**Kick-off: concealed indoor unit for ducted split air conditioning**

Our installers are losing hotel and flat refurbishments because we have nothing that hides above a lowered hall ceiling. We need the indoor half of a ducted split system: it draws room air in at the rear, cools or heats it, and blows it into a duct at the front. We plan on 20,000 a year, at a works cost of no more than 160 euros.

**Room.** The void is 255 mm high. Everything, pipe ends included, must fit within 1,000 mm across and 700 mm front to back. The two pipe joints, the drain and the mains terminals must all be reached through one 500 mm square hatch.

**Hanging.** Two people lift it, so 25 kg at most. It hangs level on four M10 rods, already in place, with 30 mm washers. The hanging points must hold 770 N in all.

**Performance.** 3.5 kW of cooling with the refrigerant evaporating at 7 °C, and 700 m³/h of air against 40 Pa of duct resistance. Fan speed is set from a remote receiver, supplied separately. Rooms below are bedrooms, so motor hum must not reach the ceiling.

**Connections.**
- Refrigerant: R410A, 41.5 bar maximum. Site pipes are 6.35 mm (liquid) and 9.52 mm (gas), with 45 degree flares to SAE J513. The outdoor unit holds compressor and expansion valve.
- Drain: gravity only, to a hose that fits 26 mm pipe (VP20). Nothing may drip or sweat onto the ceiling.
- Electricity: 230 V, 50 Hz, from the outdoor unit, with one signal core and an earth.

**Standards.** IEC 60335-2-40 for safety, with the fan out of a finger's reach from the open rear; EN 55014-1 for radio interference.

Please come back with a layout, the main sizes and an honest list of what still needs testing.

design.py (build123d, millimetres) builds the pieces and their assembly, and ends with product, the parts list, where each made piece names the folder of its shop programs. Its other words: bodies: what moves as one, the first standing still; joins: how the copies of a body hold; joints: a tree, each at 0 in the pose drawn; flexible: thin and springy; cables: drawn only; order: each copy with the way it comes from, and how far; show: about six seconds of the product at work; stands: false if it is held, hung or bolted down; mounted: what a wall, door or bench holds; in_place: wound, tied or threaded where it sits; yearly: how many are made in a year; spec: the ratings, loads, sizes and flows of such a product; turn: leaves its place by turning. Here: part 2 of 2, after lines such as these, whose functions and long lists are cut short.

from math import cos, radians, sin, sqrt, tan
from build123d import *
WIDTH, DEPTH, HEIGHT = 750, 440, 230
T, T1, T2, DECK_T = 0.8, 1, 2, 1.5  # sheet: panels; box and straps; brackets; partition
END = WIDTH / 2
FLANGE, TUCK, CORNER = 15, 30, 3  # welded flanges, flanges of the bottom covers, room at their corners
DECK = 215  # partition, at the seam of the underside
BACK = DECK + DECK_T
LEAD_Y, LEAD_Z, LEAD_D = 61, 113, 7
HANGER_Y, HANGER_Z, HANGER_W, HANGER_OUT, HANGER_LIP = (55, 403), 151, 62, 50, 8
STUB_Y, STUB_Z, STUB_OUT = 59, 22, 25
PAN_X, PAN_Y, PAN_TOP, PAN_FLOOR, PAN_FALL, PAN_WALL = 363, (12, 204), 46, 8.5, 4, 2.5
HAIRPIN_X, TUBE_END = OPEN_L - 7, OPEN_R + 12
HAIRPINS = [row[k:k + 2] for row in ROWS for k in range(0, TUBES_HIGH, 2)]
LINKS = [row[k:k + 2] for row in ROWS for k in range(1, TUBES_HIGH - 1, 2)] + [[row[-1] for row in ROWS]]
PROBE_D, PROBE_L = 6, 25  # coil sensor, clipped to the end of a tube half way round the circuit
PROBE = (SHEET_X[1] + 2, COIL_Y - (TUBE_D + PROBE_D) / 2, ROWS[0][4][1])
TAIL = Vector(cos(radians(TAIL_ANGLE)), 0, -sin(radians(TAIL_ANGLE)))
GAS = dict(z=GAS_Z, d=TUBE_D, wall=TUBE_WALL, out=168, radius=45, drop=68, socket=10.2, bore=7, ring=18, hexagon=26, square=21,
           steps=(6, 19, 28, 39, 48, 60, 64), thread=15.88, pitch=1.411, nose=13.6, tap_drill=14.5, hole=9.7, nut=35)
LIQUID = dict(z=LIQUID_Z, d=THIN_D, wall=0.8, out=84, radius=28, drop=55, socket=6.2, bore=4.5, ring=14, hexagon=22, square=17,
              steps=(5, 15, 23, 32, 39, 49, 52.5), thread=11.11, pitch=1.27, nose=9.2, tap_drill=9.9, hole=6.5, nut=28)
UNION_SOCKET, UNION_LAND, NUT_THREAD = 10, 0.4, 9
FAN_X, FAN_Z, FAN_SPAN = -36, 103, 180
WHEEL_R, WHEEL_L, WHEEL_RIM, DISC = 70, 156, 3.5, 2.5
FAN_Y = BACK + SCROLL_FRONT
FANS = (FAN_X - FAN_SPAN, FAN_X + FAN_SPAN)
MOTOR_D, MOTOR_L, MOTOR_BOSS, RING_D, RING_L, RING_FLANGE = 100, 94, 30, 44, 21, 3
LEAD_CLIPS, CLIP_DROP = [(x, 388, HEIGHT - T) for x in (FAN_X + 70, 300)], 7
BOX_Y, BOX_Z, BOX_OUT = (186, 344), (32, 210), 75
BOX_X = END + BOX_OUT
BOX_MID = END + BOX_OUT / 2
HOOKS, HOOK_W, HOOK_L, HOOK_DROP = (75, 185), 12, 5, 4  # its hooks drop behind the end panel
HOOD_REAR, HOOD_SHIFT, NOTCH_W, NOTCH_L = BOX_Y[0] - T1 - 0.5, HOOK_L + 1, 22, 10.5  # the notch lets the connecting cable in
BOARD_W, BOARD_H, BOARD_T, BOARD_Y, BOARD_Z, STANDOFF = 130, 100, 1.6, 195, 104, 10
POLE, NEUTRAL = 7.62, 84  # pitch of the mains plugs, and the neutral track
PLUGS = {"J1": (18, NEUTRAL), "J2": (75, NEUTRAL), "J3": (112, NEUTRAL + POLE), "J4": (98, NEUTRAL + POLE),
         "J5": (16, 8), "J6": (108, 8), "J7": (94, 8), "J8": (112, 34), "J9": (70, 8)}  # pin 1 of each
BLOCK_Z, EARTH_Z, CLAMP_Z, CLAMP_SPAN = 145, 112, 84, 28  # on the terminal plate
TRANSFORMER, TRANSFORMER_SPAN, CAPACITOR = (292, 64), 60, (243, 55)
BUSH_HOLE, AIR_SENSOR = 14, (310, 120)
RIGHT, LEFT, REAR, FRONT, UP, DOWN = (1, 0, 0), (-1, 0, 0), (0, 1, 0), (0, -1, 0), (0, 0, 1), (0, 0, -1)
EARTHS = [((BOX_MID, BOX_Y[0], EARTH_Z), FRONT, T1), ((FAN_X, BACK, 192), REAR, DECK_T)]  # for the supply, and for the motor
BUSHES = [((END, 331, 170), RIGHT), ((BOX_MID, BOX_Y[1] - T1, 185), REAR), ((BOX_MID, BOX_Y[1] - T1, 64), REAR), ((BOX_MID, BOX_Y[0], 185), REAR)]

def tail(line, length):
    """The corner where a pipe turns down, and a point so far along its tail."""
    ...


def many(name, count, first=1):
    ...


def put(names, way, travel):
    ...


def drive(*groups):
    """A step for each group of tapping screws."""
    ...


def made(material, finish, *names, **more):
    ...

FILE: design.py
def flare_thread(line, male):
    z0, z1 = (line["steps"][5], line["steps"][4]) if male else (0, NUT_THREAD)
    return [{"male": male, "d": line["thread"], "pitch": line["pitch"], "from": [0, 0, z0], "to": [0, 0, z1]}]


def pin(plug, number=1):
    """The top of a plug's pin: mains plugs run down the board, the others along it."""
    u, v = PLUGS[plug]
    u, v = (u, v - POLE * (number - 1)) if v > BOARD_H / 2 else (u + 2.5 * (number - 1), v)
    return [END + STANDOFF + BOARD_T + 7, BOARD_Y + u, BOARD_Z + v]

def cable(d, colour, *stations):
    return {"d": d, "finish": f"{colour} plastic", "through": [["casing", list(p), list(way)] for p, way in stations]}


def through(bush, way, shift=(0, 0, 0)):
    return tuple(Vector(BUSHES[bush][0]) + shift), way


def pole(number):
    """Where a wire leaves the terminal block for the board."""
    return BOX_MID + 16 * (number - 2), BOX_Y[0] - 12, BLOCK_Z + 15


def wires(colours, start, way, stations, plug, pins):
    """Single cores from their terminals (start gives each), side by side through the stations, to a plug's pins."""
    shifts = [Vector(1.5, 1.5, 1.5) * (k - (len(pins) - 1) / 2) for k in range(len(pins))]
    return [cable(2, colour, (start(k), way), *[(Vector(p) + shift, w) for p, w in stations], (pin(plug, n), LEFT))
            for k, (colour, shift, n) in enumerate(zip(colours, shifts, pins), 1)]


OVER_BOARD = END + STANDOFF + 35
MOTOR_TOP = Vector(FAN_X, FAN_Y, FAN_Z + MOTOR_D / 2)
TO_BOX = [*[(Vector(p) - (0, 0, CLIP_DROP), RIGHT) for p in LEAD_CLIPS], through(0, RIGHT), through(0, (2, -1, 0), (22, -1, 0))]
MOTOR = "fan motor 230 V 60 W, 4 poles, capacitor run, double shaft 12, with thermal fuse and speed sensor"
PAN_SWING = 5
product = {
    "name": "Ducted split air conditioner, indoor unit",
    "yearly": 20000,
    "pieces": {
        **made("galvanised steel DX51D", "zinc steel", "Top panel", "Left end", "Right end", "Partition", "Pan cover", "Suction cover", "Return guard", "Pipe cover",
               "Hanger", "Left tube sheet", "Right tube sheet", "Motor cradle", "Motor strap", "Electrical box", "Terminal plate", "Box lid", "Terminal cover", "Box foot"),
        **made("foam", "grey foam", "Top lining", "Left lining", "Right lining", "Cover lining"),
        **made("foam", "white foam", "Pan shell"),
        **made("HIPS", "light grey plastic", "Drain pan"),
        **made("aluminium 1050-H14", "aluminium", "Fin pack"),
        **made("copper", "copper", "Hairpin", "Return bend", "Nipple", "Gas pipe", "Liquid pipe"),
        **made("brass CW617N", "brass", "Gas union", threads=flare_thread(GAS, True)),
        **made("brass CW617N", "brass", "Liquid union", threads=flare_thread(LIQUID, True)),
        **made("brass CW617N", "brass", "Gas flare nut", threads=flare_thread(GAS, False)),
        **made("brass CW617N", "brass", "Liquid flare nut", threads=flare_thread(LIQUID, False)),
        **made("rubber EPDM", "grey rubber", "Collar"),
        **made("rubber NR", "black rubber", "Motor ring"),
        **made("PP", "light grey plastic", "Upper scroll", "Lower scroll"),
        **made("PP-GF30", "dark grey plastic", "Fan wheel"),
        **made("free-cutting steel 11SMnPb30", "zinc steel", "Hub"),
        **made("FR4", "green", "Main board"),  # its receiver, on J8, is mounted in the room and left out
        "Gas sleeve": {"bought": "foam pipe insulation 10 x 10, slit and self-sealing", "material": "foam", "finish": "light grey foam"},
        "Liquid sleeve": {"bought": "foam pipe insulation 6 x 10, slit and self-sealing", "material": "foam", "finish": "light grey foam"},
        "Motor": {"bought": MOTOR, "material": "steel", "finish": "zinc steel", "grams": 3100},
        "Motor shaft": {"bought": MOTOR, "material": "steel", "finish": "steel", "grams": 360},
        "Transformer": {"bought": "transformer EI 41, 230 V to 12 V 0.5 A, with thermal fuse", "finish": "dark grey paint", "grams": 220},
        "Run capacitor": {"bought": "motor run capacitor 1.5 uF 450 V", "finish": "black plastic", "grams": 20},
        "Terminal block": {"bought": "terminal block, 3 poles, 250 V 20 A", "material": "PBT-GF30 V0", "finish": "white plastic", "grams": 40},
        "Cord clamp": {"bought": "cord clamp, saddle type, for 9 to 11 mm cable", "material": "PA6", "finish": "white plastic"},
        "Coil sensor": {"bought": "NTC thermistor probe 10 k, 6 x 25", "material": "copper", "finish": "copper", "grams": 4},
        "Probe clip": {"bought": "spring clip, 6 mm sensor to 10 mm pipe", "material": "stainless spring steel 301", "finish": "stainless steel", "flexible": True},
        "Air sensor": {"bought": "NTC thermistor sensor 10 k, 5 x 30", "finish": "black plastic", "grams": 2},
        "Sensor clip": {"bought": "nylon P-clip 5", "material": "PA6", "finish": "white plastic"},
        "Lead clip": {"bought": "self-adhesive cable clip 9", "material": "PA6", "finish": "white plastic"},
        "Edge guard": {"bought": "adhesive-lined edge guard strip for 0.8 sheet", "material": "rubber", "finish": "grey rubber"},
        "Grommet": {"bought": "rubber grommet 10 x 14 x 1", "material": "rubber", "finish": "black rubber"},
        "Screw": {"bought": "TAPPING 4x8"},
        "Long screw": {"bought": "TAPPING 4x13"},
        "Block screw": {"bought": "TAPPING 4x22"},
        "Set screw": {"bought": "ISO4026 M6x8"},  # bought with a locking patch, which the standard's name leaves out
        "Cradle screw": {"bought": "ISO7045 M5x8"},
        "Cradle washer": {"bought": "toothed lock washer 5.3, DIN 6798 A", "material": "spring steel", "finish": "zinc steel"},
        "Cradle nut": {"bought": "CLINCH M5"},
        "Standoff": {"bought": "STANDOFF M3x10"},
        "Board screw": {"bought": "ISO7045 M3x6"},
        "Earth screw": {"bought": "ISO7045 M4x8"},
        "Earth washer": {"bought": "toothed lock washer 4.3, DIN 6798 A", "material": "spring steel", "finish": "zinc steel"},
        "Earth nut": {"bought": "CLINCH M4"},
    },
    "bodies": {"casing": ["Top panel-1"], "blower": ["Motor shaft-1", *many("Fan wheel", 2), *many("Hub", 2), *many("Set screw", 2)]},
    "joins": [
        # spot welds
        *[["Top panel-1", name, "weld"] for name in ("Left end-1", "Right end-1", "Partition-1")],
        *[["Left end-1", name, "weld"] for name in ("Partition-1", "Hanger-3", "Hanger-4")],
        *[["Right end-1", name, "weld"] for name in ("Partition-1", "Hanger-1", "Hanger-2")],
        ["Electrical box-1", "Box foot-1", "weld"],
        ["Top lining-1", "Top panel-1", "glue"], ["Left lining-1", "Left end-1", "glue"], ["Right lining-1", "Right end-1", "glue"],
        ["Cover lining-1", "Pipe cover-1", "glue"], ["Pan shell-1", "Drain pan-1", "glue"], *[[name, "Top panel-1", "glue"] for name in many("Lead clip", 2)],
        *[[name, holder, "crimp"] for name in many("Hairpin", len(HAIRPINS)) for holder in ("Fin pack-1", "Left tube sheet-1", "Right tube sheet-1")],
        *[[f"Return bend-{k}", f"Hairpin-{n}", "solder"] for k, pair in enumerate(LINKS, 1) for n, legs in enumerate(HAIRPINS, 1) if set(pair) & set(legs)],
        ["Nipple-1", "Hairpin-1", "solder"], ["Nipple-2", "Hairpin-4", "solder"],
        ["Gas pipe-1", "Nipple-1", "solder"], ["Liquid pipe-1", "Nipple-2", "solder"],
        ["Gas union-1", "Gas pipe-1", "solder"], ["Liquid union-1", "Liquid pipe-1", "solder"],
        ["Probe clip-1", "Hairpin-3", "clamp"], ["Probe clip-1", "Coil sensor-1", "clamp"], ["Air sensor-1", "Sensor clip-1", "clamp"],
        *[[f"Fan wheel-{k}", f"Hub-{k}", "overmould"] for k in (1, 2)],
        *[[name, "Motor-1", "press"] for name in many("Motor ring", 2)],  # stretched over its bosses
        *[[name, "Partition-1", "press"] for name in many("Cradle nut", 4)],
        *[[name, "Electrical box-1", "press"] for name in many("Standoff", 4)],
        ["Earth nut-1", "Terminal plate-1", "press"], ["Earth nut-2", "Partition-1", "press"],
        *[[name, "Electrical box-1", "snap"] for name in many("Grommet", 3)], ["Grommet-4", "Terminal plate-1", "snap"],
        ["Edge guard-1", "Terminal cover-1", "glue"],
    ],
    "joints": [{"name": "fan", "type": "hinge", "on": "casing", "moves": "blower", "at": [FAN_X, FAN_Y, FAN_Z], "axis": list(RIGHT)}],

    "cables": [
        # coil sensor, round the outside of the box
        cable(LEAD_D, "grey", ((PROBE[0] + PROBE_L, *PROBE[1:]), RIGHT), ((END - 10, LEAD_Y, LEAD_Z), RIGHT), ((END + 18, LEAD_Y, LEAD_Z + 2), RIGHT), ((END + 62, 72, 76), (2, 1, -2)),
              ((BOX_X + 11, 125, 52), (1, 4, -1)), ((BOX_X + 13, 200, 45), REAR), ((BOX_X + 13, 295, 51), (0, 8, 1)), ((BOX_X - 4, 360, 64), (-1, 0.6, 0)),
              through(2, FRONT), ((BOX_MID + 8, 322, 92), (0, -1, 2)), (pin("J6"), LEFT)),
        cable(3, "black", ((AIR_SENSOR[0] + 10, BACK + 3.5, AIR_SENSOR[1] + 10), UP), ((335, 300, 165), (1, 2, 0)), through(0, RIGHT, (0, 2, -2)),
              through(0, (2, 0, -1), (22, 2, -4)), ((OVER_BOARD, 305, 140), DOWN), (pin("J7"), LEFT)),
        *wires(("red", "white", "black"), lambda k: MOTOR_TOP + (3 * k, 0, 0), UP, TO_BOX, "J3", (1, 2, 3)),
        cable(2.5, "blue", (MOTOR_TOP - (10, 0, 0), UP), *[(Vector(p) + (0, -2, 2), way) for p, way in TO_BOX], ((OVER_BOARD, 280, 150), DOWN), (pin("J9", 2), LEFT)),
        # the rubber rings insulate the motor's frame, so it has an earth lead
        cable(2.5, "green", (MOTOR_TOP - (20, 0, 0), UP), ((FAN_X - 20, BACK + 35, 188), FRONT), (Vector(EARTHS[1][0]) + (-3, 1.5, 0), RIGHT)),
        *wires(("black", "white", "red"), pole, UP, [through(3, REAR)], "J1", (2, 1, 3)),
        *wires(("red", "white"), lambda k: (END + 25, TRANSFORMER[0] + 8 * k - 12, TRANSFORMER[1] + 20), UP, [((OVER_BOARD, 276, 140), UP)], "J2", (2, 1)),
        *wires(("yellow", "yellow"), lambda k: (END + 12 + 6 * k, TRANSFORMER[0] - 14, TRANSFORMER[1] + 16), FRONT, [((OVER_BOARD - 8, 235, 98), (0, -2, 1))], "J5", (1, 2)),
        *wires(("red", "white"), lambda k: (END + T1 + 34, CAPACITOR[0] - 57 + 21 * k, CAPACITOR[1]), RIGHT, [((OVER_BOARD + 8, 240, 120), (0, 1, 2))], "J4", (1, 2)),
    ],
    "order": [
        {"group": "partition", "steps": [{"put": ["Partition-1"]}, put([*many("Cradle nut", 4), "Earth nut-2"], FRONT, 10)]},
        *[{"group": name, "steps": [{"put": [f"{name}-1"]}, {"put": many("Hanger", 2, first), "path": [[s * CORNER, 0, 0], [0, 0, HANGER_LIP - T2], [s * 60, 0, 0]]}]}
          for name, first, s in (("Right end", 1, -1), ("Left end", 3, 1))],
        {"put": ["Top panel-1"]}, put("@Left end", LEFT, 40), put("@Right end", RIGHT, 40), put("@partition", DOWN, HEIGHT),
        put("Top lining-1", DOWN, HEIGHT), {"put": ["Left lining-1"], "path": [[20, 0, 0], [0, 0, -HEIGHT]]}, {"put": ["Right lining-1"], "path": [[-20, 0, 0], [0, 0, -HEIGHT]]},
        put(many("Lead clip", 2), DOWN, HEIGHT),
        {"group": "brazed coil", "steps": [
            {"put": ["Fin pack-1"]}, put("Left tube sheet-1", LEFT, 10), put("Right tube sheet-1", RIGHT, 10), put(many("Hairpin", len(HAIRPINS)), LEFT, TUBE_END - HAIRPIN_X),
            put(many("Return bend", len(LINKS)) + many("Nipple", 2), RIGHT, 20), put(["Gas pipe-1", "Liquid pipe-1"], RIGHT, 20), put(["Gas union-1", "Liquid union-1"], TAIL, 15)]},
        {"group": "coil", "steps": [
            {"put": ["@brazed coil"]}, *[{"put": [name], "in_place": "opened"} for name in ("Gas sleeve-1", "Liquid sleeve-1", "Collar-1")],  # slit, and closed round the cooled pipes
            put("Probe clip-1", FRONT, 20), put("Gas flare nut-1", TAIL, 20), put("Liquid flare nut-1", TAIL, 20)]},
        put("@coil", DOWN, HEIGHT), *drive("coil"), put("Coil sensor-1", RIGHT, 150),
        {"group": "cover", "steps": [{"put": ["Pipe cover-1"]}, put("Cover lining-1", REAR, 30)]}, put("@cover", DOWN, HEIGHT), *drive("reveal"),
        {"put": ["Drain pan-1"], "turn": {"at": [END, STUB_Y, STUB_Z], "axis": list(FRONT), "angle": PAN_SWING}, "path": [[-30, 0, -30 * tan(radians(PAN_SWING))], [0, 0, -60]]},
        put("Pan shell-1", DOWN, 60), put("Pan cover-1", DOWN, 100), *drive("pan side", "pan rear", "cover"),
        put(many("Upper scroll", 2), DOWN, HEIGHT), *drive("scroll"),
        {"group": "air sensor", "steps": [{"put": ["Sensor clip-1"]}, put("Air sensor-1", UP, 30)]}, put("@air sensor", REAR, DEPTH - DECK), *drive("clip"),
        *[{"group": f"wheel {k}", "steps": [{"put": [f"Hub-{k}"]}, put(f"Fan wheel-{k}", LEFT, 100)]} for k in (1, 2)],
        {"group": "blower", "steps": [
            {"put": ["Motor-1", "Motor shaft-1"]}, put("Motor ring-1", LEFT, FAN_SPAN), put("Motor ring-2", RIGHT, FAN_SPAN), put("Motor cradle-1", FRONT, 60),
            put(many("Motor strap", 2), REAR, 40), *drive("strap"), put("@wheel 1", LEFT, 120), put("@wheel 2", RIGHT, 120),
            {"put": many("Set screw", 2), "path": [[0, 0, -15], [80, 0, 0]]}]},
        {"put": ["@blower"], "path": [[0, 5, 0], [0, 0, -HEIGHT]]}, put([*many("Cradle washer", 4), "Earth washer-2"], REAR, 15), put([*many("Cradle screw", 4), "Earth screw-2"], REAR, 15),
        put(many("Lower scroll", 2), DOWN, 120), put(many("Long screw", 8), DOWN, 20),
        put("Suction cover-1", DOWN, 40), *drive("suction side", "suction rear"),
        {"group": "plate", "steps": [
            {"put": ["Terminal plate-1"]}, put("Earth nut-1", REAR, 10), put("Grommet-4", FRONT, 10), put(["Terminal block-1", "Cord clamp-1", "Earth washer-1"], FRONT, 10),
            put(["Block screw-1", "Earth screw-1", *many("Long screw", 2, 9)], FRONT, 30)]},
        {"group": "box", "steps": [
            {"put": ["Electrical box-1"]}, put("Box foot-1", DOWN, 20), put(many("Standoff", 4), LEFT, 15), put("Grommet-1", LEFT, 10), put(many("Grommet", 2, 2), REAR, 10),
            put(["Main board-1", "Transformer-1", "Run capacitor-1"], RIGHT, BOX_OUT), put(many("Board screw", 4), RIGHT, 10), *drive("transformer", "capacitor"),
            put("@plate", RIGHT, 2 * BOX_OUT), *drive("plate")]},
        put("@box", RIGHT, 20), *drive("foot", "box"), put("Return guard-1", REAR, 30), *drive("guard"),
        {"put": ["Box lid-1"], "path": [[0, 0, 14], [30, 0, 0]]}, *drive("lid", "lid ear"),
        {"group": "hood", "steps": [{"put": ["Terminal cover-1"]}, put("Edge guard-1", REAR, 20)]},
        {"put": ["@hood"], "path": [[0, 0, HOOK_DROP], [HOOD_SHIFT, 0, 0], [0, -20, 0], [BOX_OUT + 5, 0, 0]]}, *drive("hood"),  # the way that clears a connected cable
    ],
    "show": [{"move": {"fan": 2160}, "seconds": 6, "steady": True}],
    "spec": {
        "size": [WIDTH + HANGER_OUT + BOX_OUT + 5, DEPTH + GAS["out"] + 18, HEIGHT], "grams": 21500, "volts": 230, "watts": 110,
        "flows": [
            {"of": "air", "in": [FANS[0] + WHEEL_L / 2, FAN_Y + 30, FAN_Z], "out": [FANS[0], 45, FAN_Z]},  # from a bell mouth, through the coil
            {"of": "refrigerant", "bar": 41.5, "bore": 4, **{end: list(tail(line, line["drop"] + line["steps"][6] - 3)[1]) for end, line in (("in", LIQUID), ("out", GAS))}},
            {"of": "water", "in": [0, PAN_Y[1] - 40, STUB_Z], "out": [END + STUB_OUT - 3, STUB_Y, STUB_Z], "bore": 18}],
        "loads": [{"in": "Hairpin-1", "bar": 41.5}, {"on": "Partition-1", "newtons": 560, "way": list(DOWN)}]},  # with the unit's weight, the hangers' proof load
    "stands": False,
    "mounted": many("Hanger", 4),
}
